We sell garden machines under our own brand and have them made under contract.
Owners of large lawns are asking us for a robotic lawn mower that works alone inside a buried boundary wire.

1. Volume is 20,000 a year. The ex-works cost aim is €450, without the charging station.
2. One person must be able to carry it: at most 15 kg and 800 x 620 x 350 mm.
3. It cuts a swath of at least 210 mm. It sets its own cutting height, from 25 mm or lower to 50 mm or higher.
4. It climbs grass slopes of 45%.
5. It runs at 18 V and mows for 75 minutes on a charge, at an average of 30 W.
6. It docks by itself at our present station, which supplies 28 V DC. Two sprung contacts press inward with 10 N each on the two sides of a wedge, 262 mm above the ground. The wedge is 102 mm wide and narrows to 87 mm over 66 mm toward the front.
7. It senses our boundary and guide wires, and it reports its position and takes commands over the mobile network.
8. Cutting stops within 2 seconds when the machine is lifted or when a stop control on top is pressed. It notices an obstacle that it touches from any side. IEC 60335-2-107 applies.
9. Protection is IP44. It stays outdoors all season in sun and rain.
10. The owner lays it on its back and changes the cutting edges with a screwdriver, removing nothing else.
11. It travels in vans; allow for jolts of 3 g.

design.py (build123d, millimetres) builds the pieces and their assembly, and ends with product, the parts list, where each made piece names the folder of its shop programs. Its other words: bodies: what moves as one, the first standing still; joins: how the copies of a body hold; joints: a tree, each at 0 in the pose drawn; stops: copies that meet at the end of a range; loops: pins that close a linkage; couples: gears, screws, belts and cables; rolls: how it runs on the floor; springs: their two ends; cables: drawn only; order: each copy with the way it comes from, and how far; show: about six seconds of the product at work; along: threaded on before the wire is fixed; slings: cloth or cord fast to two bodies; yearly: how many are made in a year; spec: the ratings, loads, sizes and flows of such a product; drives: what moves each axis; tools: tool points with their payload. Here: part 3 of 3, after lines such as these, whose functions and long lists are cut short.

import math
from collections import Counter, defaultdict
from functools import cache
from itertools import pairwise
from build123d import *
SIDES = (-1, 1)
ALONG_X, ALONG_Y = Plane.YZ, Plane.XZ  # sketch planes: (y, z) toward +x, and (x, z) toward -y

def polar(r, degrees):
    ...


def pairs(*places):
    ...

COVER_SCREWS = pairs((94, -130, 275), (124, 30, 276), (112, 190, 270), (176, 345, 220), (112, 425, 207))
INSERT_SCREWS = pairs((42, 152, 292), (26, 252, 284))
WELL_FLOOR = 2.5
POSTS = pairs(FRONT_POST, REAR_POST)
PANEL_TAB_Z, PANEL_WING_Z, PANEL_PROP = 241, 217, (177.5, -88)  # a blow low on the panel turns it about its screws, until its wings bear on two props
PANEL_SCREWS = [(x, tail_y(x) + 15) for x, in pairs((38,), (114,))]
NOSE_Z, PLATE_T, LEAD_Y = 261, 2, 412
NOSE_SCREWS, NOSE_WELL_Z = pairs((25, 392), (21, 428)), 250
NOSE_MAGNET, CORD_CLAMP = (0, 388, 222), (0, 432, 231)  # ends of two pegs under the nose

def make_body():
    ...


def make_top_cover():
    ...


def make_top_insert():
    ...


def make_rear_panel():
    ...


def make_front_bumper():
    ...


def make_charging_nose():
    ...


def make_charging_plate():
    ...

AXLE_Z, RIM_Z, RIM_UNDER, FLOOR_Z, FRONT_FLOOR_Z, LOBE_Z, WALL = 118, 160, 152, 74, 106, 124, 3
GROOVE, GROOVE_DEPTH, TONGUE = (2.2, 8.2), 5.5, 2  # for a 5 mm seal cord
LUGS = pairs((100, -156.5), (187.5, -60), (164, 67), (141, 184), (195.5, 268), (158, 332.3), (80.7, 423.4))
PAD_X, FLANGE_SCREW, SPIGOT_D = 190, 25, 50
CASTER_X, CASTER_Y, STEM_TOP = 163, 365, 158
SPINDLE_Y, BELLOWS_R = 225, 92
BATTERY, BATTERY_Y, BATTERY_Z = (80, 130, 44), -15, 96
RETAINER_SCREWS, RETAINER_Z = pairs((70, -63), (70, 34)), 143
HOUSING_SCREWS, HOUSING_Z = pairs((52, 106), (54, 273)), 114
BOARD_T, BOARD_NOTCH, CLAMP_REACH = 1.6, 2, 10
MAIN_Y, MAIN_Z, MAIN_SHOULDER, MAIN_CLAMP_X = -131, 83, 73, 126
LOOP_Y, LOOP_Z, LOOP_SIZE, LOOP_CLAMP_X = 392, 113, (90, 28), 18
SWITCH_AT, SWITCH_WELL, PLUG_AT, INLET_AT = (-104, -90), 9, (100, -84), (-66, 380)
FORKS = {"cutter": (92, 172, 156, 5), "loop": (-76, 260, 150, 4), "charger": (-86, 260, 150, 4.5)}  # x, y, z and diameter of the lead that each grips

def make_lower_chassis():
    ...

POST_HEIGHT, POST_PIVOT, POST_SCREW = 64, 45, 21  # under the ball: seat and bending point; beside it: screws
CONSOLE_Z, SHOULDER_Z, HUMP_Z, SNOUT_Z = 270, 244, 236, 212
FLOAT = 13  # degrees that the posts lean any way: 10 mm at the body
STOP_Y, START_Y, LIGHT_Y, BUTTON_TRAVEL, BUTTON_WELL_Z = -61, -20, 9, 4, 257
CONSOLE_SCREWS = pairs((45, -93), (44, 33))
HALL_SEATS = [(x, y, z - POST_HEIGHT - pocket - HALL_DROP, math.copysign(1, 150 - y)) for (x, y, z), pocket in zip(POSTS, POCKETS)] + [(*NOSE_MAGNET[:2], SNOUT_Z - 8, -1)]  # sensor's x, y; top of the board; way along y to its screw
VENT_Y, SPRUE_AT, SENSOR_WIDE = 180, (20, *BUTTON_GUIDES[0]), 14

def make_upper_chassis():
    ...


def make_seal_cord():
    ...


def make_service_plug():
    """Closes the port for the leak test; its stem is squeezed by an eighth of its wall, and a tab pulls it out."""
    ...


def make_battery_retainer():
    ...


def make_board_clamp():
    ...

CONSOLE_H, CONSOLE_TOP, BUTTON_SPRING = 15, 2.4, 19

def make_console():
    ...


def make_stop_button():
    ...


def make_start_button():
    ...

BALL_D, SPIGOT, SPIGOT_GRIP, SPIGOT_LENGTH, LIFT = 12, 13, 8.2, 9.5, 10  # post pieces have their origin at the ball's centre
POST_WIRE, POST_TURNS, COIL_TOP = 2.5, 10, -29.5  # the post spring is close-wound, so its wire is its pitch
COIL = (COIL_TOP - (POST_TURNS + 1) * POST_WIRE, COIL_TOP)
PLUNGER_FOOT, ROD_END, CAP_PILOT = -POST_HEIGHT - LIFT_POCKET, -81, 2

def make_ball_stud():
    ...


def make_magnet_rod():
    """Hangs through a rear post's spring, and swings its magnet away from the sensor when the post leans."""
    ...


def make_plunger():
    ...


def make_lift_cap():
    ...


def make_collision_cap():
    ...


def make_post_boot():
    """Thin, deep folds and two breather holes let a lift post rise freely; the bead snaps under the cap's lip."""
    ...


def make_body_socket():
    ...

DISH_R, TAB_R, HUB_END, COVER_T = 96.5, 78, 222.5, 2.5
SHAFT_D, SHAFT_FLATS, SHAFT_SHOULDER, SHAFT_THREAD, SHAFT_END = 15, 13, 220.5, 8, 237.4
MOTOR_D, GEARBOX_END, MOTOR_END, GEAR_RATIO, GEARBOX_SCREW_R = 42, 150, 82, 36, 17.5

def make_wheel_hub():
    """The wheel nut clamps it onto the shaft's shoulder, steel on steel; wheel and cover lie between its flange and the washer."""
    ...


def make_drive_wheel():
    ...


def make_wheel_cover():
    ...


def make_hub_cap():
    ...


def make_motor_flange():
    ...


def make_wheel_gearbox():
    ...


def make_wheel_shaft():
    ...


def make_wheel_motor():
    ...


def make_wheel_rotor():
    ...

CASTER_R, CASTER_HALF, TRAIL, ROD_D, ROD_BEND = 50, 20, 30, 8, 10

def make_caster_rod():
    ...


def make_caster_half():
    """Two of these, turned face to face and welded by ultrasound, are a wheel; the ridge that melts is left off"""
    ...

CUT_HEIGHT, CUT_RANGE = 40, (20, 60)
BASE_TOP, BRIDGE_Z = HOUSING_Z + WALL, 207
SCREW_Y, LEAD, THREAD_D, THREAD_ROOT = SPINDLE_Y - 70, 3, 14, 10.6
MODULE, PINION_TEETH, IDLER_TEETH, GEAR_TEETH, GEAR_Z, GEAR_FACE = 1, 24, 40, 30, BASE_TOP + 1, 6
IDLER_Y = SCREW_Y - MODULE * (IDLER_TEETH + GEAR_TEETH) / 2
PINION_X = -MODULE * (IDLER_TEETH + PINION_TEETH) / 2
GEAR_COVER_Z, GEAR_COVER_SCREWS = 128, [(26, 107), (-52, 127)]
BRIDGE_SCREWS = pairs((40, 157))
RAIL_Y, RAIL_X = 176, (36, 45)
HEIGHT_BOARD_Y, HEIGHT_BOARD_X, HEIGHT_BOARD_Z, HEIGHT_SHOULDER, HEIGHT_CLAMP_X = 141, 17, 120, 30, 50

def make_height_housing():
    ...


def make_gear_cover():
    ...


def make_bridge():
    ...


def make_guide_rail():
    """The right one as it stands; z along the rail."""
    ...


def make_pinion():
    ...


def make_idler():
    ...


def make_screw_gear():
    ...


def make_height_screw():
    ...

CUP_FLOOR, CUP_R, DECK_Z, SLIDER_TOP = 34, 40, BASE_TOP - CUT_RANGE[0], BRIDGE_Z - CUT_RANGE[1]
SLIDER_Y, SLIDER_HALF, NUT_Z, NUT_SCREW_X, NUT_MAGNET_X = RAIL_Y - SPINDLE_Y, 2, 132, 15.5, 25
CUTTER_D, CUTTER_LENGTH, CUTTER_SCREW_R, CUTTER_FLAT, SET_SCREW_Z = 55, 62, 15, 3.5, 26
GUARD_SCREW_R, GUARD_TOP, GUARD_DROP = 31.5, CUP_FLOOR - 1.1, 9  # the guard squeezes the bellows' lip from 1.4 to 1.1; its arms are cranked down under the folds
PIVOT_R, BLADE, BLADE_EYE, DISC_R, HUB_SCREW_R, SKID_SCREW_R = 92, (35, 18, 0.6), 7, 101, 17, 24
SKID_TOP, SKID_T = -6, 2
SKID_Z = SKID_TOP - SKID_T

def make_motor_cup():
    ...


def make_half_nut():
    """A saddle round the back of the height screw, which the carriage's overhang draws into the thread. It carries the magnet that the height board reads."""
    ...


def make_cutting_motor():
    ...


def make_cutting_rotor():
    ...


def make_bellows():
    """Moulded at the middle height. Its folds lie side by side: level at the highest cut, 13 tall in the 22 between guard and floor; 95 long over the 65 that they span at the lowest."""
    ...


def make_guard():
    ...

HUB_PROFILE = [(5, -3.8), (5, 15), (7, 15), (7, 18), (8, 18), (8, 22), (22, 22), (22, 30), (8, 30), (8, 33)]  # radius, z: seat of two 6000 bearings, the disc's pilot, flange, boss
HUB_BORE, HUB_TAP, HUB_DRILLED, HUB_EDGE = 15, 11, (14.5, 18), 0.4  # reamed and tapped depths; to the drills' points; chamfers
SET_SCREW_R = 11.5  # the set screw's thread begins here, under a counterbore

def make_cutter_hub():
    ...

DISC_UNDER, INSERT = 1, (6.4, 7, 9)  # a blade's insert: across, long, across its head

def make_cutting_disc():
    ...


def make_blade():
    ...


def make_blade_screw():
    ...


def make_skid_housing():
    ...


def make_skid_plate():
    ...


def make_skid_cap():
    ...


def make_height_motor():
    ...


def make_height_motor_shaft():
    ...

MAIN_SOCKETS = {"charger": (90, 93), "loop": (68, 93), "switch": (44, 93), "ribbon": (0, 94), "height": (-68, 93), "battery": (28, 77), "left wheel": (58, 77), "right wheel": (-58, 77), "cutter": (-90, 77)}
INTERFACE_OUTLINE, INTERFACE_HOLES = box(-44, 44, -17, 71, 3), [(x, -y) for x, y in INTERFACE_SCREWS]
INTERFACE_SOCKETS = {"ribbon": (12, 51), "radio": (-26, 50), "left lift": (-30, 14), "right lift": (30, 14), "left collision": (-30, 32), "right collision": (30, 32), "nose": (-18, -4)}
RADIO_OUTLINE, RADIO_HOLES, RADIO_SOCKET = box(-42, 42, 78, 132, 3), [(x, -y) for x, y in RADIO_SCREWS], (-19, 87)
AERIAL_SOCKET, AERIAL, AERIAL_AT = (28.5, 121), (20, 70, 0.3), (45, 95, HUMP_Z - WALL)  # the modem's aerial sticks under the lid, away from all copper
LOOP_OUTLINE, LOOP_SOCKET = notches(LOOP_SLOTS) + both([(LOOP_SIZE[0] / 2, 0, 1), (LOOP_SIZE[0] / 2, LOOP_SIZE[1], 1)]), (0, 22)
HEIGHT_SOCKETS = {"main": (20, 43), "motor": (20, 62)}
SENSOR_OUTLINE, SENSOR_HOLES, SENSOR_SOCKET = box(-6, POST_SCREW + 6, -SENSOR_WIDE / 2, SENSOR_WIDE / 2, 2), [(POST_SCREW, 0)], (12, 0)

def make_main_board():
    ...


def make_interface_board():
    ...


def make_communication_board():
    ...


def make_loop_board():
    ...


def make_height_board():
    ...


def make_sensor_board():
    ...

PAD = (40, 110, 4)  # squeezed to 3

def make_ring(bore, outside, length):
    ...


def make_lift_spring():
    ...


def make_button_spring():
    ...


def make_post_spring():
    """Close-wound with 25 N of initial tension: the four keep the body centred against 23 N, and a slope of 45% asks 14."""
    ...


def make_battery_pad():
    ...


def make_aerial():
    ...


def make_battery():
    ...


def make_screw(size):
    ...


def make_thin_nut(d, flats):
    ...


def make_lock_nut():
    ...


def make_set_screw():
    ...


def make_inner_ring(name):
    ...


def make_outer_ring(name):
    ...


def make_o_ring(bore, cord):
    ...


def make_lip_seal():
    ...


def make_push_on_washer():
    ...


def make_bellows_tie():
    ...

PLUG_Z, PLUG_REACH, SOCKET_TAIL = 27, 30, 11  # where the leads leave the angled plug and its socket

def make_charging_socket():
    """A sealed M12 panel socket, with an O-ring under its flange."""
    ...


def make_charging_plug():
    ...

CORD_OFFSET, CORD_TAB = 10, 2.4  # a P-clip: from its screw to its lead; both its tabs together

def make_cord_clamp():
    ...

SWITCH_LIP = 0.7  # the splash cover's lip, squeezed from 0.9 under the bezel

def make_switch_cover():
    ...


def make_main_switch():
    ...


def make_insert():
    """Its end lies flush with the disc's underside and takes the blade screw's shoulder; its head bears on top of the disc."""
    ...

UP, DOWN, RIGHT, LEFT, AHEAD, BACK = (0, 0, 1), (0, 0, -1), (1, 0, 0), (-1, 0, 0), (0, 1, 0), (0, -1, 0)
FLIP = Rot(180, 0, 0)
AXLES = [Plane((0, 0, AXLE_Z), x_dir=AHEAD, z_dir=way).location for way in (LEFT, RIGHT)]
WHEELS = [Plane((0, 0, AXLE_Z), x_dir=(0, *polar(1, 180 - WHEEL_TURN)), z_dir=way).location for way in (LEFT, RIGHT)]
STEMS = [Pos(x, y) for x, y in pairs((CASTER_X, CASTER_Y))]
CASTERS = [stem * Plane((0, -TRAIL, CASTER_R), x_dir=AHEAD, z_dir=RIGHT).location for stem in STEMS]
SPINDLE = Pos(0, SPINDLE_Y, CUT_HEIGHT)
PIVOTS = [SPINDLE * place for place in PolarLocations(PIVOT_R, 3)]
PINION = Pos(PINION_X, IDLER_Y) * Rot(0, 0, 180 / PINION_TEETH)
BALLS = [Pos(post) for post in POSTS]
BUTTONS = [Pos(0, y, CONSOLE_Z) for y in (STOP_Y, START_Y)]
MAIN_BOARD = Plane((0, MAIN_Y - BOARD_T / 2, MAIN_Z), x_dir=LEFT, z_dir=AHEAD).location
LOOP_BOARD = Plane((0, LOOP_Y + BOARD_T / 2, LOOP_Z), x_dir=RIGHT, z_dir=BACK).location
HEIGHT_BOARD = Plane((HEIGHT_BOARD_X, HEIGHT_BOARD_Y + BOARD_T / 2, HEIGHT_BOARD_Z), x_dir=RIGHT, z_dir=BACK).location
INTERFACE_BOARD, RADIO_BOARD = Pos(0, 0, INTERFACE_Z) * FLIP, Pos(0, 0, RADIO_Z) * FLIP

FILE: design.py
SENSOR_BOARDS = [Plane((x, y, z), x_dir=(0, way, 0), z_dir=DOWN).location for x, y, z, way in HALL_SEATS]
CLAMPS = [Pos(x, MAIN_Y + CLAMP_REACH, MAIN_Z + MAIN_SHOULDER) for x, in pairs((MAIN_CLAMP_X,))]
CLAMPS += [Pos(x, y - CLAMP_REACH, z) * Rot(0, 0, 180) for x, y, z in [*pairs((LOOP_CLAMP_X, LOOP_Y, LOOP_Z + LOOP_SIZE[1])), (HEIGHT_CLAMP_X, HEIGHT_BOARD_Y, HEIGHT_BOARD_Z + HEIGHT_SHOULDER)]]
SWITCH_Z = FLOOR_Z + SWITCH_WELL - SWITCH_LIP
SWITCH, INLET = Pos(*SWITCH_AT, SWITCH_Z) * FLIP, Pos(*INLET_AT, FRONT_FLOOR_Z) * FLIP
BATTERY_TOP, LIGHT_PIPE = BATTERY_Z + BATTERY[2], 30
LONG, SHORT, SMALL_LONG, SMALL_SHORT = "TAPPING 4.2x16", "TAPPING 4.2x13", "TAPPING 2.9x13", "TAPPING 2.9x9.5"


def at(z):
    return Pos(0, 0, z)


if __name__ == "__main__":
    assembly = Compound(children=[
        Pos() * make_lower_chassis(),  # Lower chassis-1
        Pos() * make_upper_chassis(),  # Upper chassis-1
        at(RIM_Z - GROOVE_DEPTH) * make_seal_cord(),  # Seal cord-1
        *[Pos(x, y, RIM_Z + WALL) * make_screw(LONG) for x, y in LUGS],  # Chassis screw
        Pos(*PLUG_AT, FLOOR_Z) * make_service_plug(),  # Service plug-1
        SWITCH * make_main_switch(),  # Main switch-1
        SWITCH * make_switch_cover(),  # Switch cover-1
        INLET * make_charging_socket(),  # Charging socket-1
        INLET * at(0.575) * make_o_ring(13, 1.5),  # Socket O-ring-1
        INLET * at(-WALL) * FLIP * make_thin_nut(12, 18),  # Socket nut-1
        INLET * make_charging_plug(),  # Charging plug-1
        Pos(0, VENT_Y, HUMP_Z) * make_ring(0, 20, 0.4),  # Vent filter-1
        Pos(0, BATTERY_Y, BATTERY_Z) * make_battery(),  # Battery-1
        Pos(0, BATTERY_Y, RETAINER_Z - PAD[2]) * make_battery_pad(),  # Battery pad-1
        at(RETAINER_Z) * make_battery_retainer(),  # Battery retainer-1
        *[Pos(x, y, RETAINER_Z + 2.6) * make_screw(LONG) for x, y in RETAINER_SCREWS],  # Retainer screw
        MAIN_BOARD * make_main_board(),  # Main board-1
        LOOP_BOARD * make_loop_board(),  # Loop board-1
        HEIGHT_BOARD * make_height_board(),  # Height board-1
        INTERFACE_BOARD * make_interface_board(),  # Interface board-1
        RADIO_BOARD * make_communication_board(),  # Communication board-1
        Pos(AERIAL_AT) * make_aerial(),  # Aerial-1
        *[place * make_sensor_board() for place in SENSOR_BOARDS],  # Sensor board
        *[place * make_board_clamp() for place in CLAMPS],  # Board clamp
        *[place * at(2.5) * make_screw(SMALL_SHORT) for place in CLAMPS],  # Clamp screw
        *[board * Pos(*hole, BOARD_T) * make_screw(SMALL_SHORT) for board, holes in [(INTERFACE_BOARD, INTERFACE_HOLES), (RADIO_BOARD, RADIO_HOLES), *((b, SENSOR_HOLES) for b in SENSOR_BOARDS)] for hole in holes],  # Board screw
        at(CONSOLE_Z) * make_console(),  # Console-1
        *[Pos(x, y, CONSOLE_Z + 2.5) * make_screw(SMALL_SHORT) for x, y in CONSOLE_SCREWS],  # Console screw
        Pos(0, LIGHT_Y, CONSOLE_Z + CONSOLE_H - LIGHT_PIPE) * make_ring(0, 5, LIGHT_PIPE),  # Light pipe-1
        BUTTONS[0] * make_stop_button(),  # Stop button-1
        BUTTONS[1] * make_start_button(),  # Start button-1
        *[place * make_button_spring() for place in BUTTONS],  # Button spring
        *[place * at(BUTTON_WELL_Z + BUTTON_TRAVEL - CONSOLE_Z) * make_ring(0, 5, 3) for place in BUTTONS],  # Button magnet
        *[axle * make_wheel_gearbox() for axle in AXLES],  # Wheel gearbox
        *[axle * make_wheel_motor() for axle in AXLES],  # Wheel motor
        *[wheel * make_wheel_rotor() for wheel in WHEELS],  # Wheel rotor
        *[wheel * make_wheel_shaft() for wheel in WHEELS],  # Wheel shaft
        *[axle * make_motor_flange() for axle in AXLES],  # Motor flange
        *[axle * at(PAD_X + 0.75) * make_o_ring(52, 2) for axle in AXLES],  # Flange O-ring
        *[axle * at(PAD_X + 3.5) * make_outer_ring("6802") for axle in AXLES],  # Wheel bearing outer
        *[axle * at(PAD_X + 3.5) * make_inner_ring("6802") for axle in AXLES],  # Wheel bearing inner
        *[axle * at(PAD_X + 9) * make_lip_seal() for axle in AXLES],  # Lip seal
        *[axle * place * at(PAD_X + 0.375) * make_o_ring(3, 1) for axle in AXLES for place in PolarLocations(GEARBOX_SCREW_R, 4, 45)],  # Screw O-ring
        *[axle * place * at(PAD_X + 3.5) * make_screw("ISO4762 M3x10") for axle in AXLES for place in PolarLocations(GEARBOX_SCREW_R, 4, 45)],  # Gearbox screw
        *[axle * place * at(PAD_X + 3.5) * make_screw(LONG) for axle in AXLES for place in GridLocations(2 * FLANGE_SCREW, 2 * FLANGE_SCREW, 2, 2)],  # Flange screw
        *[wheel * make_wheel_hub() for wheel in WHEELS],  # Wheel hub
        *[wheel * make_drive_wheel() for wheel in WHEELS],  # Drive wheel
        *[wheel * make_wheel_cover() for wheel in WHEELS],  # Wheel cover
        *[wheel * at(HUB_END + COVER_T) * make_ring(8.4, 24, 2) for wheel in WHEELS],  # Wheel washer
        *[wheel * at(HUB_END + COVER_T + 2) * make_lock_nut() for wheel in WHEELS],  # Wheel nut
        *[wheel * make_hub_cap() for wheel in WHEELS],  # Hub cap
        *[stem * make_caster_rod() for stem in STEMS],  # Caster rod
        *[stem * at(z) * make_outer_ring("608") for stem in STEMS for z in (LOBE_Z, STEM_TOP - 7)],  # Stem bearing outer
        *[stem * at(z) * make_inner_ring("608") for stem in STEMS for z in (LOBE_Z, STEM_TOP - 7)],  # Stem bearing inner
        *[caster * side * make_caster_half() for caster in CASTERS for side in (Pos(), FLIP)],  # Caster half
        *[caster * side * at(CASTER_HALF - 7) * make_outer_ring("608") for caster in CASTERS for side in (Pos(), FLIP)],  # Caster bearing outer
        *[caster * side * at(CASTER_HALF - 7) * make_inner_ring("608") for caster in CASTERS for side in (Pos(), FLIP)],  # Caster bearing inner
        *[stem * at(STEM_TOP) * make_push_on_washer() for stem in STEMS],  # Stem clip
        *[caster * FLIP * at(CASTER_HALF) * make_push_on_washer() for caster in CASTERS],  # Axle clip
        Pos() * make_height_housing(),  # Height housing-1
        *[Pos(x, y, BASE_TOP) * make_screw(SHORT) for x, y in HOUSING_SCREWS],  # Housing screw
        *[Pos(0, RAIL_Y) * Rot(0, 0, turn) * Pos(0, -RAIL_Y) * make_guide_rail() for turn in (180, 0)],  # Guide rail
        Pos() * make_bridge(),  # Bridge-1
        *[Pos(x, y, BRIDGE_Z + WALL) * make_screw(LONG) for x, y in BRIDGE_SCREWS],  # Bridge screw
        Pos() * make_gear_cover(),  # Gear cover-1
        *[Pos(x, y, GEAR_COVER_Z + 2.5) * make_screw(SMALL_SHORT) for x, y in GEAR_COVER_SCREWS],  # Gear cover screw
        Pos(PINION_X, IDLER_Y) * make_height_motor(),  # Height motor-1
        PINION * make_height_motor_shaft(),  # Height motor shaft-1
        *[Pos(PINION_X, IDLER_Y, GEAR_COVER_Z) * place * FLIP * make_screw("ISO4762 M3x6") for place in PolarLocations(8.5, 2, 90)],  # Height motor screw
        PINION * at(GEAR_Z) * make_pinion(),  # Pinion-1
        Pos(0, IDLER_Y, GEAR_Z) * make_idler(),  # Idler-1
        Pos(0, IDLER_Y, HOUSING_Z) * make_ring(0, 5, 18),  # Idler pin-1
        Pos(0, SCREW_Y, GEAR_Z) * make_screw_gear(),  # Screw gear-1
        Pos(0, SCREW_Y) * make_height_screw(),  # Height screw-1
        SPINDLE * make_motor_cup(),  # Motor cup-1
        SPINDLE * make_half_nut(),  # Half nut-1
        *[SPINDLE * Plane((x, SLIDER_Y + SLIDER_HALF - 0.32, NUT_Z), z_dir=AHEAD).location * make_screw(SMALL_LONG) for x, in pairs((NUT_SCREW_X,))],  # Nut screw
        Plane((NUT_MAGNET_X, HEIGHT_BOARD_Y + 4, CUT_HEIGHT + NUT_Z), z_dir=AHEAD).location * make_ring(0, 5, 3),  # Height magnet-1
        SPINDLE * make_cutting_motor(),  # Cutting motor-1
        SPINDLE * make_cutting_rotor(),  # Cutting rotor-1
        SPINDLE * at(CUP_FLOOR + WALL - 0.75) * make_o_ring(44, 2),  # Motor O-ring-1
        *[SPINDLE * place * at(CUP_FLOOR) * FLIP * make_screw("ISO7380 M4x8") for place in PolarLocations(CUTTER_SCREW_R, 4)],  # Cutting motor screw
        SPINDLE * make_bellows(),  # Bellows-1
        Pos(0, SPINDLE_Y, FRONT_FLOOR_Z - 7.5) * make_bellows_tie(),  # Bellows tie-1
        SPINDLE * make_guard(),  # Guard-1
        *[SPINDLE * place * at(GUARD_TOP - WALL) * FLIP * make_screw(SMALL_LONG) for place in PolarLocations(GUARD_SCREW_R, 4, 45)],  # Guard screw
        SPINDLE * make_cutter_hub(),  # Cutter hub-1
        SPINDLE * ALONG_X.location * Pos(0, SET_SCREW_Z, CUTTER_FLAT + 8) * make_set_screw(),  # Set screw-1
        SPINDLE * make_cutting_disc(),  # Cutting disc-1
        *[SPINDLE * place * at(19) * FLIP * make_screw("ISO7380 M4x10") for place in PolarLocations(HUB_SCREW_R, 3, 60)],  # Disc screw
        *[pivot * at(DISC_UNDER) * make_insert() for pivot in PIVOTS],  # Disc insert
        *[pivot * make_blade() for pivot in PIVOTS],  # Blade
        *[pivot * make_blade_screw() for pivot in PIVOTS],  # Blade screw
        SPINDLE * make_skid_housing(),  # Skid housing-1
        *[SPINDLE * at(z) * make_outer_ring("6000") for z in (-4, 7)],  # Skid bearing outer
        *[SPINDLE * at(z) * make_inner_ring("6000") for z in (-4, 7)],  # Skid bearing inner

        SPINDLE * at(4) * make_ring(10.1, 14, 3),  # Skid spacer-1
        SPINDLE * at(-5.6) * make_ring(6.4, 12, 1.6),  # Skid washer-1
        SPINDLE * at(-5.6) * FLIP * make_screw("ISO7380 M6x10"),  # Skid screw-1
        SPINDLE * at(SKID_Z) * make_skid_plate(),  # Skid plate-1
        SPINDLE * at(SKID_TOP - 0.6) * make_o_ring(29, 1.5),  # Cap O-ring-1
        SPINDLE * make_skid_cap(),  # Skid cap-1
        *[SPINDLE * place * at(SKID_Z - 2.6) * FLIP * make_screw(SMALL_LONG) for place in PolarLocations(SKID_SCREW_R, 3)],  # Skid cap screw
        *[ball * make_plunger() for ball in BALLS[:2]],  # Plunger
        *[ball * at(PLUNGER_FOOT) * make_ring(0, 12, 3) for ball in BALLS[:2]],  # Lift magnet
        *[ball * at(PLUNGER_FOOT + 3) * make_lift_spring() for ball in BALLS[:2]],  # Lift spring
        *[ball * make_lift_cap() for ball in BALLS[:2]],  # Lift cap
        *[ball * make_collision_cap() for ball in BALLS[2:]],  # Collision cap
        *[ball * make_magnet_rod() for ball in BALLS[2:]],  # Magnet rod
        *[ball * at(ROD_END) * make_ring(0, 5, 5) for ball in BALLS[2:]],  # Collision magnet
        *[ball * at(COIL[0]) * make_post_spring() for ball in BALLS],  # Post spring
        *[ball * make_ball_stud() for ball in BALLS],  # Ball stud
        *[ball * make_post_boot() for ball in BALLS],  # Post boot
        *[ball * Pos(0, s * POST_SCREW, 3 - POST_HEIGHT) * make_screw(SMALL_SHORT) for ball in BALLS for s in SIDES],  # Post screw
        Pos() * make_body(),  # Body-1
        *[ball * make_body_socket() for ball in BALLS],  # Body socket
        Pos() * make_top_cover(),  # Top cover-1
        Pos() * make_top_insert(),  # Top insert-1
        *[Pos(x, y, z - WELL_FLOOR) * FLIP * make_screw(SHORT) for x, y, z in COVER_SCREWS + INSERT_SCREWS],  # Cover screw
        Pos() * make_rear_panel(),  # Rear panel-1
        *[Pos(x, y, PANEL_TAB_Z - 3.5) * FLIP * make_screw(LONG) for x, y in PANEL_SCREWS],  # Panel screw
        Pos() * make_front_bumper(),  # Front bumper-1
        Pos() * make_charging_nose(),  # Charging nose-1
        *[at(NOSE_Z + PLATE_T / 2) * Rot(0, turn, 0) * at(-PLATE_T / 2) * make_charging_plate() for turn in (180, 0)],  # Charging plate
        *[Pos(x, y, NOSE_WELL_Z - WELL_FLOOR) * FLIP * make_screw(SMALL_LONG) for x, y in NOSE_SCREWS],  # Nose screw
        Pos(NOSE_MAGNET) * FLIP * make_ring(3.2, 12, 3),  # Nose magnet-1
        Pos(NOSE_MAGNET) * FLIP * at(3) * make_screw(SMALL_SHORT),  # Magnet screw-1
        Pos(CORD_CLAMP) * make_cord_clamp(),  # Cord clamp-1
        Pos(CORD_CLAMP) * FLIP * at(CORD_TAB) * make_screw(SMALL_SHORT),  # Cord screw-1
    ])

# ---------------------------------------------------------------- the product
GREY, ORANGE, DARK, BLACK, NATURAL, RUBBER = "#55575a plastic", "#f86a14 plastic", "#38393b plastic", "#232425 plastic", "#e6e3d8 plastic", "black rubber"
POM, FILLED = "acetal (POM)", "PA6-GF30"
MADE = [
    ("ASA", GREY, "Body", "Rear panel", "Charging nose", "Start button"),
    ("ASA", ORANGE, "Top cover", "Top insert"),
    ("ASA", "#d8343c plastic", "Stop button"),
    ("ASA", "#b4b5b7 plastic", "Wheel cover"),
    ("ASA", DARK, "Hub cap", "Caster half"),
    ("ASA", BLACK, "Console"),
    ("PC-ABS", DARK, "Lower chassis", "Upper chassis"),
    ("PP-GF30", BLACK, "Drive wheel", "Guard"),
    (FILLED, BLACK, "Battery retainer", "Motor flange", "Height housing", "Bridge", "Gear cover", "Motor cup", "Cutting disc", "Skid housing", "Skid cap", "Board clamp", "Lift cap", "Collision cap"),
    (POM, NATURAL, "Guide rail", "Pinion", "Idler", "Screw gear", "Height screw"),
    ("PA6", NATURAL, "Half nut", "Plunger", "Magnet rod", "Ball stud"),
    ("rubber EPDM", RUBBER, "Front bumper", "Bellows", "Post boot", "Body socket", "Service plug"),
    ("foam", "black foam", "Battery pad"),
    ("stainless steel 304", "stainless steel", "Charging plate", "Caster rod", "Lift spring", "Button spring", "Post spring"),
    ("stainless steel 420", "stainless steel", "Blade"),
    ("bolt steel 23MnB4", "zinc steel", "Blade screw"),
    ("cold-heading steel C10C", "zinc steel", "Wheel hub"),
    ("aluminium 6061-T6", "aluminium", "Cutter hub"),
    ("aluminium 5052-H32", "aluminium", "Skid plate"),
    ("FR4", "green plastic", "Main board", "Interface board", "Communication board", "Loop board", "Height board", "Sensor board"),
]
STANDARD = [  # the metric screws come with a locking patch on their threads
    (LONG, "Chassis screw", "Retainer screw", "Flange screw", "Bridge screw", "Panel screw"),
    (SHORT, "Housing screw", "Cover screw"),
    (SMALL_LONG, "Nut screw", "Guard screw", "Skid cap screw", "Nose screw"),
    (SMALL_SHORT, "Clamp screw", "Board screw", "Console screw", "Gear cover screw", "Post screw", "Magnet screw", "Cord screw"),
    ("ISO4762 M3x10", "Gearbox screw"), ("ISO4762 M3x6", "Height motor screw"), ("ISO7380 M4x8", "Cutting motor screw"), ("ISO7380 M4x10", "Disc screw"), ("ISO7380 M6x10", "Skid screw"), ("ISO4026 M4x8", "Set screw"),
    ("ISO7040 M8", "Wheel nut"), ("ISO4035 M12x1.5", "Socket nut"), ("ISO7089 M6", "Skid washer"), ("ISO2338 5x18", "Idler pin"),
    ("BEARING 6802", "Wheel bearing outer", "Wheel bearing inner"),
    ("ORING 52x2", "Flange O-ring"), ("ORING 3x1", "Screw O-ring"), ("ORING 44x2", "Motor O-ring"), ("ORING 29x1.5", "Cap O-ring"), ("ORING 13x1.5", "Socket O-ring"),
    ("MAGNET 5x3", "Button magnet", "Height magnet"), ("MAGNET 5x5", "Collision magnet"), ("MAGNET 12x3", "Lift magnet"), ("SWITCH rocker", "Main switch"),
]
WHEEL_DRIVE = "brushless DC motor 42 mm 18 V 25 W with Hall sensors and two-stage planetary gearbox 36:1"
CUTTER_DRIVE = "brushless DC motor 55 mm 18 V 50 W with Hall sensors and sealed shaft bearing"
HEIGHT_DRIVE = "DC gear motor 25 mm 18 V 2 W 75 rpm"


def thread(d, pitch, start, end, male=False):
    return {"male": male, "d": d, "pitch": pitch, "from": list(start), "to": list(end)}


def tapped(d, pitch, radius, turns, z0, z1):
    return [thread(d, pitch, (*polar(radius, turn), z0), (*polar(radius, turn), z1)) for turn in turns]


def bought(name, material, finish, grams, **more):
    return {"bought": name, "material": material, "finish": finish, "grams": grams, **more}


PIECES = {name: {"folder": name.lower().replace(" ", "_"), "material": material, "finish": finish} for material, finish, *names in MADE for name in names}
PIECES |= {name: {"bought": size} for size, *names in STANDARD for name in names}
PIECES |= {
    "Wheel gearbox": bought(WHEEL_DRIVE, "steel", "zinc steel", 230, threads=tapped(3, 0.5, GEARBOX_SCREW_R, range(45, 360, 90), PAD_X, PAD_X - 9)),
    "Wheel shaft": bought(WHEEL_DRIVE, "steel", "steel", 190, threads=[thread(SHAFT_THREAD, 1.25, (0, 0, SHAFT_END), (0, 0, SHAFT_SHOULDER + 1.5), True)]),
    "Wheel motor": bought(WHEEL_DRIVE, "steel", "zinc steel", 340),
    "Wheel rotor": bought(WHEEL_DRIVE, "steel", "steel", 110),
    "Cutting motor": bought(CUTTER_DRIVE, "steel", "zinc steel", 480, threads=tapped(4, 0.7, CUTTER_SCREW_R, range(0, 360, 90), CUP_FLOOR + WALL, CUP_FLOOR + WALL + 7)),
    "Cutting rotor": bought(CUTTER_DRIVE, "steel", "steel", 190),
    "Height motor": bought(HEIGHT_DRIVE, "steel", "zinc steel", 85, threads=tapped(3, 0.5, 8.5, (90, 270), GEAR_COVER_Z + 2.5, GEAR_COVER_Z + 8.5)),
    "Height motor shaft": bought(HEIGHT_DRIVE, "steel", "steel", 2),
    "Battery": bought("lithium-ion battery pack 18 V 4 Ah with protection circuit and thermistor", "plastic", "#2a62b8 plastic", 700),
    "Seal cord": bought("EPDM foam seal cord 5 mm", "foam", "grey foam", 16),
    "Lip seal": bought("radial shaft seal 15 x 24 x 5 NBR", "rubber NBR", RUBBER, 3),
    "Vent filter": bought("self-adhesive vent membrane 20 mm on a polyester carrier", "PET", "white plastic", 0.2),
    "Aerial": bought("self-adhesive quad-band GSM film aerial 70 x 20 with a U.FL lead", "PET", BLACK, 1.5),
    "Light pipe": bought("acrylic light pipe 5 x 30", "acrylic", "clear", 0.7),
    "Stem clip": bought("stainless push-on washer clip 8 mm", "stainless spring steel 301", "stainless steel", 0.4, flexible=True),
    "Axle clip": bought("stainless push-on washer clip 8 mm", "stainless spring steel 301", "stainless steel", 0.4, flexible=True),
    "Bellows tie": bought("nylon cable tie 4.8 x 710", "PA6", BLACK, 4.5, flexible=True),
    "Wheel washer": bought("large washer ISO 7093, 8.4 x 24 x 2", "steel", "zinc steel", 6),
    "Switch cover": bought("silicone splash cover for a 21 x 15 rocker switch", "silicone", RUBBER, 1),
    "Charging socket": bought("sealed M12 panel socket, 4 A, with leads", "brass", "nickel", 16, threads=[thread(12, 1.5, (0, 0, -SOCKET_TAIL), (0, 0, 0), True), thread(12, 1, (0, 0, 13.5), (0, 0, 4), True)]),
    "Charging plug": bought("sealed M12 angled plug, 4 A, with moulded-on lead", "plastic", BLACK, 14, threads=[thread(12, 1, (0, 0, 5), (0, 0, 13.5))]),
    "Cord clamp": bought("nylon P-clip for a 4.5 mm cord", "PA6", BLACK, 0.5),
    "Disc insert": bought("headed knurled brass insert M4, 6.4 x 8", "brass", "brass", 1.5, threads=[thread(4, 0.7, (0, 0, 0), (0, 0, INSERT[1] + 1))]),
    "Skid spacer": bought("spacer ring 10 x 14 x 3", "steel", "steel", 1.7),
    "Nose magnet": bought("neodymium ring magnet 12 x 3.2 x 3", "steel", "nickel", 2.4),
}
for name, size, grams in (("Stem", "608-2RS 8 x 22 x 7", (9, 3)), ("Caster", "608-2RS 8 x 22 x 7", (9, 3)), ("Skid", "6000-2RS 10 x 26 x 8", (13, 6))):
    PIECES |= {f"{name} bearing {ring}": bought(f"sealed ball bearing {size}", "steel", "steel", g) for ring, g in zip(("outer", "inner"), grams)}
PIECES["Cutter hub"]["threads"] = [thread(6, 1, (0, 0, HUB_PROFILE[0][1]), (0, 0, HUB_PROFILE[0][1] + HUB_TAP)), *tapped(4, 0.7, HUB_SCREW_R, (60, 180, 300), 22, 30),
                                   thread(4, 0.7, (SET_SCREW_R, 0, SET_SCREW_Z), (4, 0, SET_SCREW_Z))]
PIECES["Blade screw"]["threads"] = [thread(4, 0.7, (0, 0, 7.5), (0, 0, 1.7), True)]


def copies(name, first, last=None):
    return [f"{name}-{n}" for n in range(first, (last or first) + 1)]


def each(n, *names):
    return [f"{name}-{n}" for name in names]


def put(what, way, travel=40):
    return {"put": what if isinstance(what, list) else [what], "from": list(way), "travel": travel}


def post_top(n):
    """Spring and ball stud are screwed on, and the boot is drawn over them."""
    return [*({**put(c, UP, 70), "lead": POST_WIRE, "at": list(POSTS[n - 1])} for c in each(n, "Post spring", "Ball stud")), put(f"Post boot-{n}", UP, 70)]


def group(name, first, *steps):
    return {"group": name, "steps": [{"put": first if isinstance(first, list) else [first]}, *steps]}


def rings(name, n):
    return each(n, f"{name} outer", f"{name} inner")


def hinge(name, on, moves, centre, axis, **more):
    return {"name": name, "type": "hinge", "on": on, "moves": moves, "at": list(centre), "axis": list(axis), **more}


def slide(name, on, moves, centre, low, high):
    return {"name": name, "type": "slide", "on": on, "moves": moves, "at": list(centre), "axis": list(UP), "range": [low, high]}


def screw_turn(height):
    return (CUT_HEIGHT - height) / LEAD * 360


def mowing(turns):
    """The disc spins; the skid plate rests on the grass."""
    return {"cutting disc": -360 * turns, "skid plate": 360 * turns}


HANDS = [(1, "left", -1), (2, "right", 1)]
LEVEL = {"left lift": 0, "body.turn": 0}  # the body neither lifted nor turned
BODIES = {
    "chassis": ["Lower chassis-1"],
    "pinion": each(1, "Pinion", "Height motor shaft"),
    "idler": ["Idler-1"],
    "height screw": each(1, "Height screw", "Screw gear"),
    "carriage": [*each(1, "Motor cup", "Half nut", "Height magnet", "Cutting motor", "Motor O-ring", "Guard"), *copies("Nut screw", 1, 2), *copies("Cutting motor screw", 1, 4), *copies("Guard screw", 1, 4)],
    "disc": [*each(1, "Cutting rotor", "Cutter hub", "Set screw", "Cutting disc", "Skid spacer", "Skid washer", "Skid screw"), *copies("Skid bearing inner", 1, 2), *(c for n in (1, 2, 3) for c in each(n, "Disc screw", "Disc insert", "Blade screw"))],
    "skid plate": [*each(1, "Skid housing", "Skid plate", "Skid cap", "Cap O-ring"), *copies("Skid bearing outer", 1, 2), *copies("Skid cap screw", 1, 3)],
    "body": [*each(1, "Body", "Top cover", "Top insert", "Rear panel", "Front bumper", "Charging nose", "Nose magnet", "Magnet screw", "Cord clamp", "Cord screw"), *copies("Body socket", 1, 4), *copies("Cover screw", 1, 14),
             *copies("Panel screw", 1, 4), *copies("Charging plate", 1, 2), *copies("Nose screw", 1, 4)],
}
JOINTS = [
    slide("cutting height", "chassis", "carriage", (0, RAIL_Y, CUT_HEIGHT + NUT_Z), CUT_RANGE[0] - CUT_HEIGHT, CUT_RANGE[1] - CUT_HEIGHT),
    hinge("height screw", "chassis", "height screw", (0, SCREW_Y, GEAR_Z), UP, range=[screw_turn(h) for h in CUT_RANGE[::-1]]),
    hinge("idler", "chassis", "idler", (0, IDLER_Y, GEAR_Z), UP),
    hinge("pinion", "chassis", "pinion", (PINION_X, IDLER_Y, GEAR_COVER_Z), UP),
    hinge("cutting disc", "carriage", "disc", (0, SPINDLE_Y, CUT_HEIGHT + CUP_FLOOR), UP),
    hinge("skid plate", "disc", "skid plate", SPINDLE.position, UP),
]
COUPLES = [
    {"follows": "cutting height", "drive": "height screw", "ratio": -LEAD / 360, "between": ["Half nut-1", "Height screw-1"]},
    {"follows": "idler", "drive": "height screw", "ratio": -GEAR_TEETH / IDLER_TEETH, "between": ["Idler-1", "Screw gear-1"]},
    {"follows": "pinion", "drive": "idler", "ratio": -IDLER_TEETH / PINION_TEETH, "between": ["Pinion-1", "Idler-1"]},
]
DRIVES = [
    {"joint": "cutting disc", "by": ["Cutting motor-1", "Cutting rotor-1"], "rated": 0.1, "peak": 0.2, "speed": 2300 * 6},
    {"joint": "height screw", "by": ["Height motor-1", "Height motor shaft-1"], "rated": 0.15, "peak": 0.3, "speed": 360},
]
STOPS = [{"joint": "cutting height", "at": CUT_RANGE[0] - CUT_HEIGHT, "between": ["Motor cup-1", "Height housing-1"]}, {"joint": "cutting height", "at": CUT_RANGE[1] - CUT_HEIGHT, "between": ["Motor cup-1", "Bridge-1"]}]
JOINS = [
    ["Main switch-1", "Lower chassis-1", "snap"], ["Switch cover-1", "Main switch-1", "snap"], ["Service plug-1", "Lower chassis-1", "snap"], ["Front bumper-1", "Body-1", "snap"],
    ["Bellows-1", "Lower chassis-1", "clamp"], ["Bellows tie-1", "Bellows-1", "clamp"], ["Vent filter-1", "Upper chassis-1", "glue"], ["Light pipe-1", "Upper chassis-1", "glue"],
    ["Battery pad-1", "Battery retainer-1", "glue"], ["Pinion-1", "Height motor shaft-1", "press"], ["Height magnet-1", "Half nut-1", "glue"],
    ["Aerial-1", "Upper chassis-1", "glue"], ["Screw gear-1", "Height screw-1", "press"], *([rail, "Height housing-1", "press"] for rail in copies("Guide rail", 1, 2)),
    *([ring, "Skid housing-1", "press"] for ring in copies("Skid bearing outer", 1, 2)),
    *([insert, "Cutting disc-1", "press"] for insert in copies("Disc insert", 1, 3)),  # knurled inserts, set hot
    *([socket, "Body-1", "snap"] for socket in copies("Body socket", 1, 4)),
]
SPRINGS, LOOPS, SLINGS, SUBASSEMBLIES = [], [], [["Bellows-1", "carriage", "chassis"]], []

for n, pivot in enumerate(PIVOTS, 1):
    BODIES[f"blade {n}"] = [f"Blade-{n}"]
    JOINTS.append(hinge(f"blade {n}", "disc", f"blade {n}", pivot.position, UP))

for n, (name, y) in enumerate((("stop", STOP_Y), ("start", START_Y)), 1):
    button_copy = f"{name.title()} button-1"
    BODIES[f"{name} button"] = [button_copy, f"Button magnet-{n}"]
    JOINTS.append(slide(name, "chassis", f"{name} button", (0, y, CONSOLE_Z), -BUTTON_TRAVEL, 0))
    JOINS.append([f"Button magnet-{n}", button_copy, "glue"])
    STOPS += [{"joint": name, "at": 0, "between": [button_copy, "Console-1"]}, {"joint": name, "at": -BUTTON_TRAVEL, "between": [button_copy, "Upper chassis-1"]}]
    SPRINGS.append({"copy": f"Button spring-{n}", "from": ["chassis", [0, y, CONSOLE_Z]], "to": [f"{name} button", [0, y, CONSOLE_Z + BUTTON_SPRING]]})

for n, hand, s in HANDS:
    a, b, out, inward = 2 * n - 1, 2 * n, (s, 0, 0), (-s, 0, 0)
    BODIES |= {
        f"{hand} wheel": each(n, "Drive wheel", "Wheel hub", "Wheel shaft", "Wheel bearing inner", "Wheel cover", "Wheel washer", "Wheel nut", "Hub cap"),
        f"{hand} rotor": [f"Wheel rotor-{n}"],
        f"{hand} caster rod": [*each(n, "Caster rod", "Stem clip", "Axle clip"), *copies("Stem bearing inner", a, b), *copies("Caster bearing inner", a, b)],
        f"{hand} caster": copies("Caster half", a, b) + copies("Caster bearing outer", a, b),
    }
    JOINTS += [
        hinge(f"{hand} wheel", "chassis", f"{hand} wheel", (s * PAD_X, 0, AXLE_Z), LEFT),
        hinge(f"{hand} rotor", "chassis", f"{hand} rotor", (s * GEARBOX_END, 0, AXLE_Z), LEFT),
        hinge(f"{hand} swivel", "chassis", f"{hand} caster rod", (s * CASTER_X, CASTER_Y, LOBE_Z), UP),
        hinge(f"{hand} caster", f"{hand} caster rod", f"{hand} caster", CASTERS[n - 1].position, LEFT),
    ]
    COUPLES.append({"follows": f"{hand} rotor", "drive": f"{hand} wheel", "ratio": GEAR_RATIO, "between": each(n, "Wheel rotor", "Wheel shaft"), "unit": True})
    DRIVES.append({"joint": f"{hand} wheel", "by": each(n, "Wheel motor", "Wheel rotor"), "rated": 4.4, "peak": 9, "speed": 210})
    JOINS += [[*each(n, *pair), "press"] for pair in (("Wheel bearing outer", "Motor flange"), ("Wheel bearing inner", "Wheel shaft"), ("Lip seal", "Motor flange"))]
    JOINS += [[*each(n, "Hub cap", "Wheel cover"), "snap"], [*copies("Caster half", a, b), "weld"], *([*each(n, clip, "Caster rod"), "clamp"] for clip in ("Stem clip", "Axle clip"))]
    for k in (a, b):
        JOINS += [[f"Stem bearing outer-{k}", "Lower chassis-1", "press"], [*each(k, "Caster bearing outer", "Caster half"), "press"]]
        JOINS += [[f"{ring}-{k}", f"Caster rod-{n}", "press"] for ring in ("Stem bearing inner", "Caster bearing inner")]  # a push fit: the rod's bend and its clip hold the pair
    SUBASSEMBLIES += [
        group(f"{hand} caster wheel", f"Caster half-{a}", put(f"Caster half-{b}", LEFT), put(rings("Caster bearing", a), RIGHT), put(rings("Caster bearing", b), LEFT)),
        # Each bearing goes onto the rod while an anvil can still back the rod's bend; the wheel comes last.
        group(f"{hand} caster stem", f"Caster rod-{n}", put(rings("Stem bearing", a), UP, 50)),
        put(f"@{hand} caster stem", DOWN, 100), put(rings("Stem bearing", b), UP), put(f"Stem clip-{n}", UP), put(f"@{hand} caster wheel", LEFT, 60), put(f"Axle clip-{n}", LEFT),
        # The bearing is pressed into the bare flange. The shaft is then drawn in by its M8 end against a sleeve on the inner ring, so that no force passes through the gears.
        group(f"{hand} drive", f"Motor flange-{n}", put(rings("Wheel bearing", n), out, 50), put(copies("Screw O-ring", 4 * n - 3, 4 * n), inward), put(each(n, "Wheel gearbox", "Wheel motor", "Wheel rotor", "Wheel shaft"), inward, 60),
              put(copies("Gearbox screw", 4 * n - 3, 4 * n), out), put(f"Lip seal-{n}", out, 50), put(f"Flange O-ring-{n}", inward, 120)),
        put(f"@{hand} drive", out, 130), put(copies("Flange screw", 4 * n - 3, 4 * n), out),
    ]

for n, (x, y, z) in enumerate(POSTS, 1):
    k, hand, s = HANDS[(n - 1) % 2]
    post, foot = (f"{hand} front post", f"{hand} plunger") if n <= 2 else (f"{hand} rear post", "chassis")
    spring, bend = f"{post} spring", (x, y, z - POST_PIVOT)
    BODIES |= {post: each(n, "Ball stud", "Post boot"), spring: [f"Post spring-{n}"]}
    SPRINGS.append({"copy": f"Post spring-{n}", "from": [foot, [x, y, z + COIL[0]]], "to": [post, [x, y, z + COIL[1]]]})
    SLINGS.append([f"Post boot-{n}", post, "chassis"])  # its bead is stretched into the cap's groove and its cuff over the stud
    if n <= 2:
        BODIES[foot] = each(k, "Plunger", "Lift magnet")
        JOINS.append([*each(k, "Plunger", "Lift magnet"), "glue"])
        JOINTS.append(slide(f"{hand} lift", "chassis", foot, (x, y, z - POST_HEIGHT), 0, LIFT))
        STOPS += [{"joint": f"{hand} lift", "at": 0, "between": [f"Plunger-{k}", "Upper chassis-1"]}, {"joint": f"{hand} lift", "at": LIFT, "between": each(k, "Plunger", "Lift cap")}]
        SPRINGS.append({"copy": f"Lift spring-{k}", "from": [foot, [x, y, z + PLUNGER_FOOT + 3]], "to": ["chassis", [x, y, z - POST_HEIGHT - CAP_PILOT]]})
    else:
        BODIES[post] += each(k, "Magnet rod", "Collision magnet")
        JOINS += [[f"Magnet rod-{k}", f"Ball stud-{n}", "glue"], [*each(k, "Collision magnet", "Magnet rod"), "glue"]]
    fore, side = ("collision", "side collision") if n == 3 else (post, f"{post} sideways")
    JOINTS += [hinge(name, on, moves, bend, axis, flexes=f"Post spring-{n}", range=[-FLOAT, FLOAT], after={other: 0, **LEVEL})
               for name, other, on, moves, axis in ((fore, side, foot, spring, RIGHT), (side, fore, spring, post, AHEAD))]
    if n == 3:
        JOINTS.append({"name": "body", "type": "ball", "on": post, "moves": "body", "at": [x, y, z], "axis": list(UP), "range": {"tilt": [-FLOAT, FLOAT], "lean": [-FLOAT, FLOAT], "turn": [-1, 1]}, "after": {"left lift": 0}})
    else:
        LOOPS.append({"between": [post, "body"], "at": [x, y, z], "axis": list(RIGHT), "type": "ball"})
STOPS += [{"joint": joint, "at": end, "between": ["Body-1", "Upper chassis-1"]} for joint in ("collision", "side collision") for end in (-FLOAT, FLOAT)]


def socket(board, place):
    """Where a lead meets its socket, and the way out of it."""
    return [*(board * Pos(*place, BOARD_T)).position], [*Plane(board).z_dir]


def cable(d, finish, *points):
    """points: (place, direction), on the chassis unless a body is named first; a socket at the end is entered against its way out."""
    through = [[p[0], *map(list, p[1:])] if isinstance(p[0], str) else ["chassis", *map(list, p)] for p in points]
    through[-1][2] = [-v for v in through[-1][2]]
    return {"d": d, "finish": finish, "through": through}


def cores(colours, pitch, across, *points):
    """The wires of a flat lead, side by side."""
    shifts = [Vector(across) * pitch * (i - (len(colours) - 1) / 2) for i in range(len(colours))]
    return [cable(pitch * 0.95, f"{colour} plastic", *((Vector(place) + shift, way) for place, way in points)) for colour, shift in zip(colours, shifts)]


def fork(name):
    return FORKS[name][:3], BACK


def main(name):
    return socket(MAIN_BOARD, MAIN_SOCKETS[name])


def interface(name):
    return socket(INTERFACE_BOARD, INTERFACE_SOCKETS[name])


CORD = Vector(CORD_CLAMP) - (CORD_OFFSET, 0, CORD_TAB / 2)
# Supply rails: pack 18 V, 1.7 A mowing and 10 A peak, through the 10 A fuse and the main switch, with 1 A fuses for the ribbon and the height lead;
# 3.3 V, 1 A (0.5 A fuse for what leaves the board), and 12 V, 0.2 A, for the motor drivers and their gates, from the main board's two step-down converters;
# 28 V from the station, through the plates and the plug under the nose to the main board's charger, which starts by itself and gives the pack 2.2 A up to 20.7 V.
# Wheel motors (limited to 3 A) and cutting motor (limited to 4 A): one three-phase MOSFET bridge each on the main board, phases and Hall sensors in one lead each.
# Height motor (0.3 A): bridge on the height board, beside its position sensors. Loop coils, all four upright: amplifiers on the loop and main boards.
# Stop and start buttons: magnets over linear Hall sensors on the interface board. Its comparators pull the stop and lift lines low, and through the ribbon clear two latches on the main board:
# stop disables and brakes wheels and disc, and holds the height motor; lift disables and brakes the disc alone, so that the mower can back off.
# All magnets face their sensors with the pole that raises the output. Lift, collision and nose sensors: one three-core lead each to the interface board.
# Communication board: six-core lead to the interface board, and a coaxial lead to the modem's aerial.
CABLES = [
    cable(5, "red plastic", ((-30, BATTERY_Y, BATTERY_TOP), UP), ((-29, -42, 161), BACK), main("battery")),
    cable(4, "black plastic", ((SWITCH_AT[0] + 3.5, SWITCH_AT[1], SWITCH_Z + 17), UP), ((-88, -92, 136), (0.5, 0, 1)), ((-46, -100, 172), (0.3, -0.8, 0.5)), main("switch")),
    *(cable(5, "blue plastic", ((s * MOTOR_END, 0, AXLE_Z + 10), (-s, 0, 0)), ((s * 59, -12, 146), (0, -0.5, 1)), ((s * 58, -46, 161), BACK), main(f"{hand} wheel")) for _, hand, s in HANDS),
    cable(5, "blue plastic", ("carriage", (19, SPINDLE_Y, CUT_HEIGHT + CUP_FLOOR + WALL + CUTTER_LENGTH), UP), ("carriage", (42, SPINDLE_Y + 4, 176), RIGHT), fork("cutter"), ((94, 0, 156), BACK), main("cutter")),
    cable(4, "yellow plastic", socket(HEIGHT_BOARD, HEIGHT_SOCKETS["main"]), ((44, 104, 166), (0.6, -1, 0)), ((66, 40, 172), BACK), main("height")),
    *cores(("red", "black"), 2, UP, ((PINION_X + 8, IDLER_Y, GEAR_COVER_Z + 53.5), UP), ((-8, 112, 198), (1, -0.4, 0)), ((24, 108, 186), (1, 0.3, -0.3)), socket(HEIGHT_BOARD, HEIGHT_SOCKETS["motor"])),
    cable(4, "grey plastic", socket(LOOP_BOARD, LOOP_SOCKET), ((-20, 350, 136), (-1, -1, 0)), ((-72, 292, 148), (-0.25, -1, 0.1)), fork("loop"), ((-78, 80, 166), BACK), ((-70, -40, 173), BACK), main("loop")),
    *(cable(2, f"{colour} plastic", ("body", (s * 4.5, LEAD_Y, NOSE_Z), DOWN), ("body", CORD + (s * 1.1, -7, 0), BACK)) for s, colour in zip(SIDES, ("black", "red"))),
    cable(4.5, "black plastic", ("body", CORD + (0, -7, 0), AHEAD), ("body", CORD + (0, 4, 0), AHEAD), ("body", (-12, 451, 212), (-0.2, 0.1, -1)), ((-40, 454, 150), (-0.4, 0, -1)), ((-62, 444, 98), (-0.2, -0.5, -1)),
          ((INLET_AT[0], INLET_AT[1] + PLUG_REACH, FRONT_FLOOR_Z - PLUG_Z), AHEAD)),
    cable(4.5, "black plastic", ((*INLET_AT, FRONT_FLOOR_Z + SOCKET_TAIL), UP), ((-76, 352, 145), (-0.4, -1, 0.3)), ((-85, 292, 150), BACK), fork("charger"), ((-90, 0, 160), BACK), ((-90, -70, 170), (0, -1, 0.15)), main("charger")),
    *cores(["red"] + ["grey"] * 9, 1.27, RIGHT, main("ribbon"), ((3, -40, 178), AHEAD), ((6, 30, 180), AHEAD), ((8, 50, 198), UP), ((10, 30, 216), BACK), ((12, -25, 218), BACK), interface("ribbon")),  # a service loop: it is plugged in with the lid held 150 above the tub
    cable(1.2, "black plastic", socket(RADIO_BOARD, AERIAL_SOCKET), ((42, -98, 200), (0.4, 1, 0)), ((50, -20, 222), (0, 1, 0.2)), ((AERIAL_AT[0], AERIAL_AT[1] - AERIAL[1] / 2 + 4, AERIAL_AT[2] - 1), BACK)),
    cable(4, "grey plastic", socket(RADIO_BOARD, RADIO_SOCKET), ((-22, -70, 190), AHEAD), interface("radio")),
    *(cable(4, "grey plastic", socket(SENSOR_BOARDS[n - 1], SENSOR_SOCKET), ((s * 136, 252, 133), (-s, -0.3, 0)), ((s * 100, 226, 156), (-s * 0.6, -1, 0.3)), ((s * 70, 165, 170), (-s * 0.2, -1, 0.3)), ((s * 60, 90, 200), BACK), ((s * 36, 10, 214), (-s * 0.2, -1, 0.3)), interface(f"{hand} lift")) for n, hand, s in HANDS),
    *(cable(4, "grey plastic", socket(SENSOR_BOARDS[n + 1], SENSOR_SOCKET), ((s * 106, -62, 154), (-s * 0.3, 1, 0)), ((s * 80, -34, 168), (-s, 0.2, 0.6)), ((s * 44, -32, 198), (-s * 0.7, 0, 1)), interface(f"{hand} collision")) for n, hand, s in HANDS),
    cable(4, "grey plastic", socket(SENSOR_BOARDS[4], SENSOR_SOCKET), ((-6, 350, 180), BACK), ((-28, 270, 200), (-0.2, -1, 0.3)), ((-30, 165, 225), BACK), ((-20, 40, 220), BACK), interface("nose")),
]

ORDER = [
    {"put": ["Lower chassis-1"]},
    *SUBASSEMBLIES,
    group("switch", "Main switch-1", put("Switch cover-1", DOWN)), group("socket", "Charging socket-1", put("Socket O-ring-1", UP)), put(["@switch", "@socket"], DOWN), put("Socket nut-1", UP, 60),
    group("carriage", "Motor cup-1", put("Motor O-ring-1", UP, 100), put(each(1, "Cutting motor", "Cutting rotor"), UP, 100), put(copies("Cutting motor screw", 1, 4), DOWN)),
    group("height screw", "Height screw-1", put("Screw gear-1", DOWN)), group("half nut", "Half nut-1", put("Height magnet-1", BACK)),
    group("gear cover", "Gear cover-1", put(each(1, "Height motor", "Height motor shaft"), UP), put(copies("Height motor screw", 1, 2), DOWN), put("Pinion-1", DOWN)),
    group("height unit", "Height housing-1", put(copies("Guide rail", 1, 2), UP, 100), put("@carriage", UP, 150), put("@height screw", UP, 110), put("Bridge-1", UP), put(copies("Bridge screw", 1, 2), UP),
          put("@half nut", BACK, 60), put(copies("Nut screw", 1, 2), AHEAD), put("Idler pin-1", UP), put("Idler-1", UP), put("@gear cover", UP, 100), put(copies("Gear cover screw", 1, 2), UP)),
    put("@height unit", UP, 120), put(copies("Housing screw", 1, 4), UP, 100),
    put(each(1, "Main board", "Loop board", "Height board"), UP, 110), put(copies("Board clamp", 1, 5), UP, 60), put(copies("Clamp screw", 1, 5), UP, 60),
    put("Battery-1", UP, 100), group("retainer", "Battery retainer-1", put("Battery pad-1", DOWN)), put("@retainer", UP, 60), put(copies("Retainer screw", 1, 4), UP),
    *(group(f"{hand} lift post", f"Plunger-{n}", put(f"Lift magnet-{n}", DOWN), put(f"Lift spring-{n}", UP, 60), put(f"Lift cap-{n}", UP, 60), *post_top(n)) for n, hand, _ in HANDS),
    *(group(f"{hand} collision post", f"Collision cap-{n}", *post_top(n + 2), put(f"Magnet rod-{n}", DOWN, 70), put(f"Collision magnet-{n}", DOWN)) for n, hand, _ in HANDS),
    group("stop button", "Stop button-1", put("Button magnet-1", DOWN)), group("start button", "Start button-1", put("Button magnet-2", DOWN)),
    group("upper chassis", "Upper chassis-1", put(["@left lift post", "@right lift post", "@left collision post", "@right collision post"], UP, 100), put(copies("Post screw", 1, 8), UP, 80),
          put(["Light pipe-1", "Vent filter-1", *copies("Button spring", 1, 2)], UP), put(["@stop button", "@start button"], UP), put("Console-1", UP), put(copies("Console screw", 1, 4), UP),
          put(["Aerial-1", "Interface board-1", "Communication board-1", *copies("Sensor board", 1, 5)], DOWN, 100), put(copies("Board screw", 1, 13), DOWN, 100)),
    put("Seal cord-1", UP, 80), put("@upper chassis", UP, 100), put(copies("Chassis screw", 1, 14), UP),
    put("Bellows-1", DOWN, 60), {"put": ["Bellows tie-1"], "in_place": "tied"}, put("Cutter hub-1", DOWN), put("Set screw-1", RIGHT, 25), put("Guard-1", DOWN), put(copies("Guard screw", 1, 4), DOWN), put("Service plug-1", DOWN),
    group("disc", "Cutting disc-1", put(copies("Disc insert", 1, 3), UP)), put("@disc", DOWN), put(copies("Disc screw", 1, 3), DOWN),
    group("skid hub", "Skid housing-1", put(rings("Skid bearing", 1), DOWN), put("Skid spacer-1", UP), put(rings("Skid bearing", 2), UP)),
    put("@skid hub", DOWN), put("Skid washer-1", DOWN), put("Skid screw-1", DOWN), put(copies("Blade", 1, 3), DOWN), put(copies("Blade screw", 1, 3), DOWN),
    put("Skid plate-1", DOWN), put("Cap O-ring-1", DOWN), put("Skid cap-1", DOWN), put(copies("Skid cap screw", 1, 3), DOWN),
    *(put(part, (s, 0, 0)) for n, _, s in HANDS for part in each(n, "Wheel hub", "Drive wheel", "Wheel cover", "Wheel washer", "Wheel nut", "Hub cap")),
    group("body", "Body-1", put(copies("Body socket", 1, 4), DOWN, 60), *(put(c, UP, 80) for c in each(1, "Top cover", "Top insert")), put(copies("Cover screw", 1, 14), DOWN), put("Front bumper-1", AHEAD, 60),
          put(copies("Charging plate", 1, 2), UP), put("Charging nose-1", UP), put(copies("Nose screw", 1, 4), DOWN), put(each(1, "Nose magnet", "Cord clamp"), DOWN), put(each(1, "Magnet screw", "Cord screw"), DOWN)),
    put("@body", UP, 300), put("Charging plug-1", DOWN), put("Rear panel-1", BACK, 160), put(copies("Panel screw", 1, 4), DOWN, 200),
]

product = {
    "name": "Robotic lawn mower",
    "yearly": 20000,
    "pieces": PIECES,
    "bodies": BODIES,
    "joins": JOINS,
    "joints": JOINTS,
    "stops": STOPS,
    "loops": LOOPS,
    "couples": COUPLES,
    "springs": SPRINGS,
    "slings": SLINGS,
    "drives": DRIVES,
    "rolls": {"along": list(AHEAD), "wheels": [[f"{hand} wheel", f"Drive wheel-{n}"] for n, hand, _ in HANDS] + [[f"{hand} caster", *copies("Caster half", 2 * n - 1, 2 * n)] for n, hand, _ in HANDS]},
    "tools": [{"on": "Cutting disc-1", "at": list(SPINDLE.position), "payload_kg": 0}],
    "cables": CABLES,
    "order": ORDER,
    "show": [
        {"move": {"start": -BUTTON_TRAVEL}, "seconds": 0.3},
        {"move": {"start": 0, "height screw": screw_turn(25)}, "seconds": 1},
        {"move": {"roll": 400, **mowing(6)}, "seconds": 2, "steady": True},
        {"move": {"collision": FLOAT, "side collision": 0, **LEVEL, **mowing(7)}, "seconds": 0.4},
        {"move": {"collision": 0, "side collision": 0, **LEVEL, "roll": 100, **mowing(11), "left swivel": 180, "right swivel": 180}, "seconds": 1.4},
        {"move": {"height screw": screw_turn(CUT_RANGE[1]), "stop": -BUTTON_TRAVEL}, "seconds": 1},
    ],
    "spec": {"size": [720, 560, 310], "grams": 13300, "volts": 18, "watts": 30, "ip": 44, "run_hours": 1.25},
}
